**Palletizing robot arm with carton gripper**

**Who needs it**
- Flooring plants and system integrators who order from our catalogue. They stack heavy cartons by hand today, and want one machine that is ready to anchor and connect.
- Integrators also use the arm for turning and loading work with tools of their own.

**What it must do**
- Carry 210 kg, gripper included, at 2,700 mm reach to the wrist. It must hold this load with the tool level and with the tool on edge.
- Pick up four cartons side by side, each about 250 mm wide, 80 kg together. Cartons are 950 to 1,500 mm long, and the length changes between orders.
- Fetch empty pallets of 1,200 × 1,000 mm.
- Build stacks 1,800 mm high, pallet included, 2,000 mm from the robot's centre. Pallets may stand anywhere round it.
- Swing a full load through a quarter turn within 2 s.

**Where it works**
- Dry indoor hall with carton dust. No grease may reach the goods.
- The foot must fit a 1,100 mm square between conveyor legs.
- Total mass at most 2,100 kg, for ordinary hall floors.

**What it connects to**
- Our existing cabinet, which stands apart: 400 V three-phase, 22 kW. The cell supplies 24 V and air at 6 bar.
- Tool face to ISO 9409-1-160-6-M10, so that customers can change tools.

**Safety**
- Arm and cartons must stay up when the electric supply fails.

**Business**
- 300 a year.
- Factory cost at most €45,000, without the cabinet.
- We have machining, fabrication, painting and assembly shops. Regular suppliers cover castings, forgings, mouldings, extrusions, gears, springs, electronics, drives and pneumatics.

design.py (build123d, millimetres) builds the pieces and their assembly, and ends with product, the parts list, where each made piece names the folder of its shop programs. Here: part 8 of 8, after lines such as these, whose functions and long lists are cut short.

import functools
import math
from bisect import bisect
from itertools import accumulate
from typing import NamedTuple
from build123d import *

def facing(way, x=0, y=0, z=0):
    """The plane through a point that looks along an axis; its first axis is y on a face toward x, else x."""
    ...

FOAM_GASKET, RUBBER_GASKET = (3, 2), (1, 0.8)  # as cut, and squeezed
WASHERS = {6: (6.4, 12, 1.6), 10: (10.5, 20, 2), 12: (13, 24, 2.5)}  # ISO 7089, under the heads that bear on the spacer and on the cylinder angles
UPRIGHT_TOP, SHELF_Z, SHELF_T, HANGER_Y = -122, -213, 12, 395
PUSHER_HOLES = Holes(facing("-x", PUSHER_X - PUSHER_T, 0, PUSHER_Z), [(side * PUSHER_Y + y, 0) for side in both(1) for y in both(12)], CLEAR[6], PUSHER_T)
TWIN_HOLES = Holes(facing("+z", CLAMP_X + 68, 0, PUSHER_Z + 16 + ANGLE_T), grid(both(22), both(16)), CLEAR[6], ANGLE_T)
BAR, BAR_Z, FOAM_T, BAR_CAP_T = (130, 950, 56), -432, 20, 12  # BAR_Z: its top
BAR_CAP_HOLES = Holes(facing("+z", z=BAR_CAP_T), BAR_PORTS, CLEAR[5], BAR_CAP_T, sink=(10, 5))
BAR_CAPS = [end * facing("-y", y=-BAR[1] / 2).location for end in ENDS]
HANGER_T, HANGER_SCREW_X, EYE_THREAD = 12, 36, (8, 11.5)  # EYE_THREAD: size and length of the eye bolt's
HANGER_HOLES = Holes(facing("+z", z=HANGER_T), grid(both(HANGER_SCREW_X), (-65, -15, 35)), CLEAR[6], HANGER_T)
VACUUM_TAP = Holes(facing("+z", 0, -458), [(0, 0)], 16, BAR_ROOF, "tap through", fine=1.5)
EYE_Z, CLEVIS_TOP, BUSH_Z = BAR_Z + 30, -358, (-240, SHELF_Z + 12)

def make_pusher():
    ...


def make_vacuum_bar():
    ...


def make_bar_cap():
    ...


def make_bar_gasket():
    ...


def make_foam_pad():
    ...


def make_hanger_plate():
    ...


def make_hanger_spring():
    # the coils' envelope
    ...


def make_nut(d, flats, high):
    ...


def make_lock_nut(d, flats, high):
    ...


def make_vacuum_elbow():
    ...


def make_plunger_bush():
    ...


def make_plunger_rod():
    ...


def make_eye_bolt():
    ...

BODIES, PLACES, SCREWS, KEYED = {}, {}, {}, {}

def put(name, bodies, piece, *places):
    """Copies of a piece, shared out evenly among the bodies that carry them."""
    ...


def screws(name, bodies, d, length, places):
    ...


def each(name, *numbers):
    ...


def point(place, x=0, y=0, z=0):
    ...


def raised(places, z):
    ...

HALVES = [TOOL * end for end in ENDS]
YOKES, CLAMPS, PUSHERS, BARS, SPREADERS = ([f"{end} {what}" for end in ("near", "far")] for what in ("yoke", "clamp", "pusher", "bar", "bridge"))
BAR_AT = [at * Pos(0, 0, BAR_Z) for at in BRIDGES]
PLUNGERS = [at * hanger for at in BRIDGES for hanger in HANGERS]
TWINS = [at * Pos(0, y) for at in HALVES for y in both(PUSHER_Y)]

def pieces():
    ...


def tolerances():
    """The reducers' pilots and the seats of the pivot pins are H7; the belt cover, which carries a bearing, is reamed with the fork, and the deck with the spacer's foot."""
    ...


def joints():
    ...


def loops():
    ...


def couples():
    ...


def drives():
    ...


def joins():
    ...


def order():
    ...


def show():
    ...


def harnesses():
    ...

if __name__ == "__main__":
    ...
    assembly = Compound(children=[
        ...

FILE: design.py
        *screws("Twin cylinder screw, thread lock", CLAMPS, 6, 14, raised(TWIN_HOLES.heads(*TWINS), WASHERS[6][2])),  # Twin cylinder screw, thread lock
        *put("Pusher", PUSHERS, make_pusher(), *HALVES),  # Pusher
        *screws("Pusher screw, thread lock", PUSHERS, 6, 12, PUSHER_HOLES.heads(*HALVES)),  # Pusher screw, thread lock
        # Vacuum bars
        *put("Vacuum bar", BARS, make_vacuum_bar(), *BAR_AT),  # Vacuum bar
        *put("Bar gasket", BARS, make_bar_gasket(), *[at * cap for at in BAR_AT for cap in BAR_CAPS]),  # Bar gasket
        *put("Bar cap", BARS, make_bar_cap(), *[PLACES[copy] * Pos(0, 0, FOAM_GASKET[1]) for copy in each("Bar gasket")]),  # Bar cap
        *screws("Bar cap screw, thread lock", BARS, 5, 20, BAR_CAP_HOLES.heads(*[PLACES[copy] for copy in each("Bar cap")])),  # Bar cap screw, thread lock
        *put("Foam pad", BARS, make_foam_pad(), *[at * Pos(0, 0, -BAR[2] - FOAM_T) for at in BAR_AT]),  # Foam pad
        *put("Vacuum elbow", BARS, make_vacuum_elbow(), *[at * Rot(0, 0, -45) for at in VACUUM_TAP.heads(*BAR_AT)]),  # Vacuum elbow
        *put("Hanger plate", BARS, make_hanger_plate(), *[at * Pos(0, 0, BAR_Z) for at in PLUNGERS]),  # Hanger plate
        *screws("Hanger screw, thread lock", BARS, 6, 20, HANGER_HOLES.heads(*[at * Pos(0, 0, BAR_Z) for at in PLUNGERS])),  # Hanger screw, thread lock
        *put("Eye bolt", BARS, make_eye_bolt(), *[at * Pos(0, 0, BAR_Z + HANGER_T) for at in PLUNGERS]),  # Eye bolt
        *screws("Clevis screw", BARS, 12, 55, [at * facing("+x", 18, 0, EYE_Z).location for at in PLUNGERS]),  # Clevis screw
        *put("Clevis nut", BARS, make_lock_nut(12, 18, 10.8), *[at * facing("-x", -18, 0, EYE_Z).location for at in PLUNGERS]),  # Clevis nut
        *put("Hanger rod", BARS, make_plunger_rod(), *PLUNGERS),  # Hanger rod
        *put("Hanger nut", BARS, make_lock_nut(20, 30, 18), *[at * Pos(0, 0, BUSH_Z[1]) for at in PLUNGERS]),  # Hanger nut
        *put("Hanger bush", SPREADERS, make_plunger_bush(), *PLUNGERS),  # Hanger bush
        *put("Bush nut", SPREADERS, make_nut(30, 46, 10), *[at * Pos(0, 0, SHELF_Z) for at in PLUNGERS]),  # Bush nut
        *put("Hanger spring", SPREADERS, make_hanger_spring(), *[at * Pos(0, 0, CLEVIS_TOP) for at in PLUNGERS]),  # Hanger spring
    ])

    product = {
        "name": "Six-axis palletizing robot arm, 210 kg, with carton gripper",
        "yearly": 300,
        "pieces": pieces(),
        "bodies": BODIES,
        "joins": joins(),
        "joints": joints(),
        "loops": loops(),
        "couples": couples(),
        "followers": [{"joint": "trailing stop", "between": ["Trailing stop-1", *each("Crush tube")], "pushed": True}],
        "springs": [{"copy": copy, "from": [SPREADERS[k // 2], point(at, z=BUSH_Z[0])], "to": [BARS[k // 2], point(at, z=CLEVIS_TOP)]} for k, (copy, at) in enumerate(zip(each("Hanger spring"), PLUNGERS))],
        "drives": drives(),
        "tools": [{"on": "Vacuum bar-1", "at": point(BAR_AT[0], z=-BAR[2]), "payload_kg": 80}],  # a layer of cartons; the rest of the rated 210 kg is the gripper's
        # Supply, from the cabinet: six 400 V drives (17 A, 46 A peak for A1 to A3; 6 A, 19 A peak for A4 to A6) and six 24 V 1 A brake outputs come in at X30
        # and reach the motors at XM1 to XM6. 24 V 0.3 A comes in at X31 for the resolver board, whose 9 V excite the resolvers and whose 3.3 V processor
        # reads them and the winding sensors at XP1 to XP6. The cell gives the valve terminal 24 V 6.5 A, its fieldbus and 6 bar air; its three fused drops feed
        # the belts' gearmotors (5.5 A, one pulling hard at a time), whose own drives read their encoders and lift their brakes, and its two outputs switch COIL1 and COIL2, the valves of the pushers, which stall on the cartons
        # and are timed. The stop button, on the cabinet's pendant, opens the drives' contactors and the brake outputs, and the brakes close by their springs.
        # Main switch, fuses and the drives' overload protection are in the cabinet; its PE comes in at X30 and at the base's free bonding stud. The screens of
        # the motor and resolver cables lie on the M23 shells at the motors and in the EMC glands at the base; boxes, lids and socket housings lead them on to
        # the cabinet's cables. The robot works inside the cell's interlocked fence.
        "harnesses": harnesses(),
        "tolerances": tolerances(),
        "order": order(),
        "show": show(),
        "stands": False,
        "mounted": ["Floor plate-1"],
        "spec": {"grams": 1825000,  # 1265 kg of robot; gripper 130 and pedestal 430 are estimates
                 "volts": 400, "watts": 22000, "loads": [{"in": "Balance barrel-1", "bar": 240}], "mates": [["Tool flange-1", "PCD 160"]]},
    }
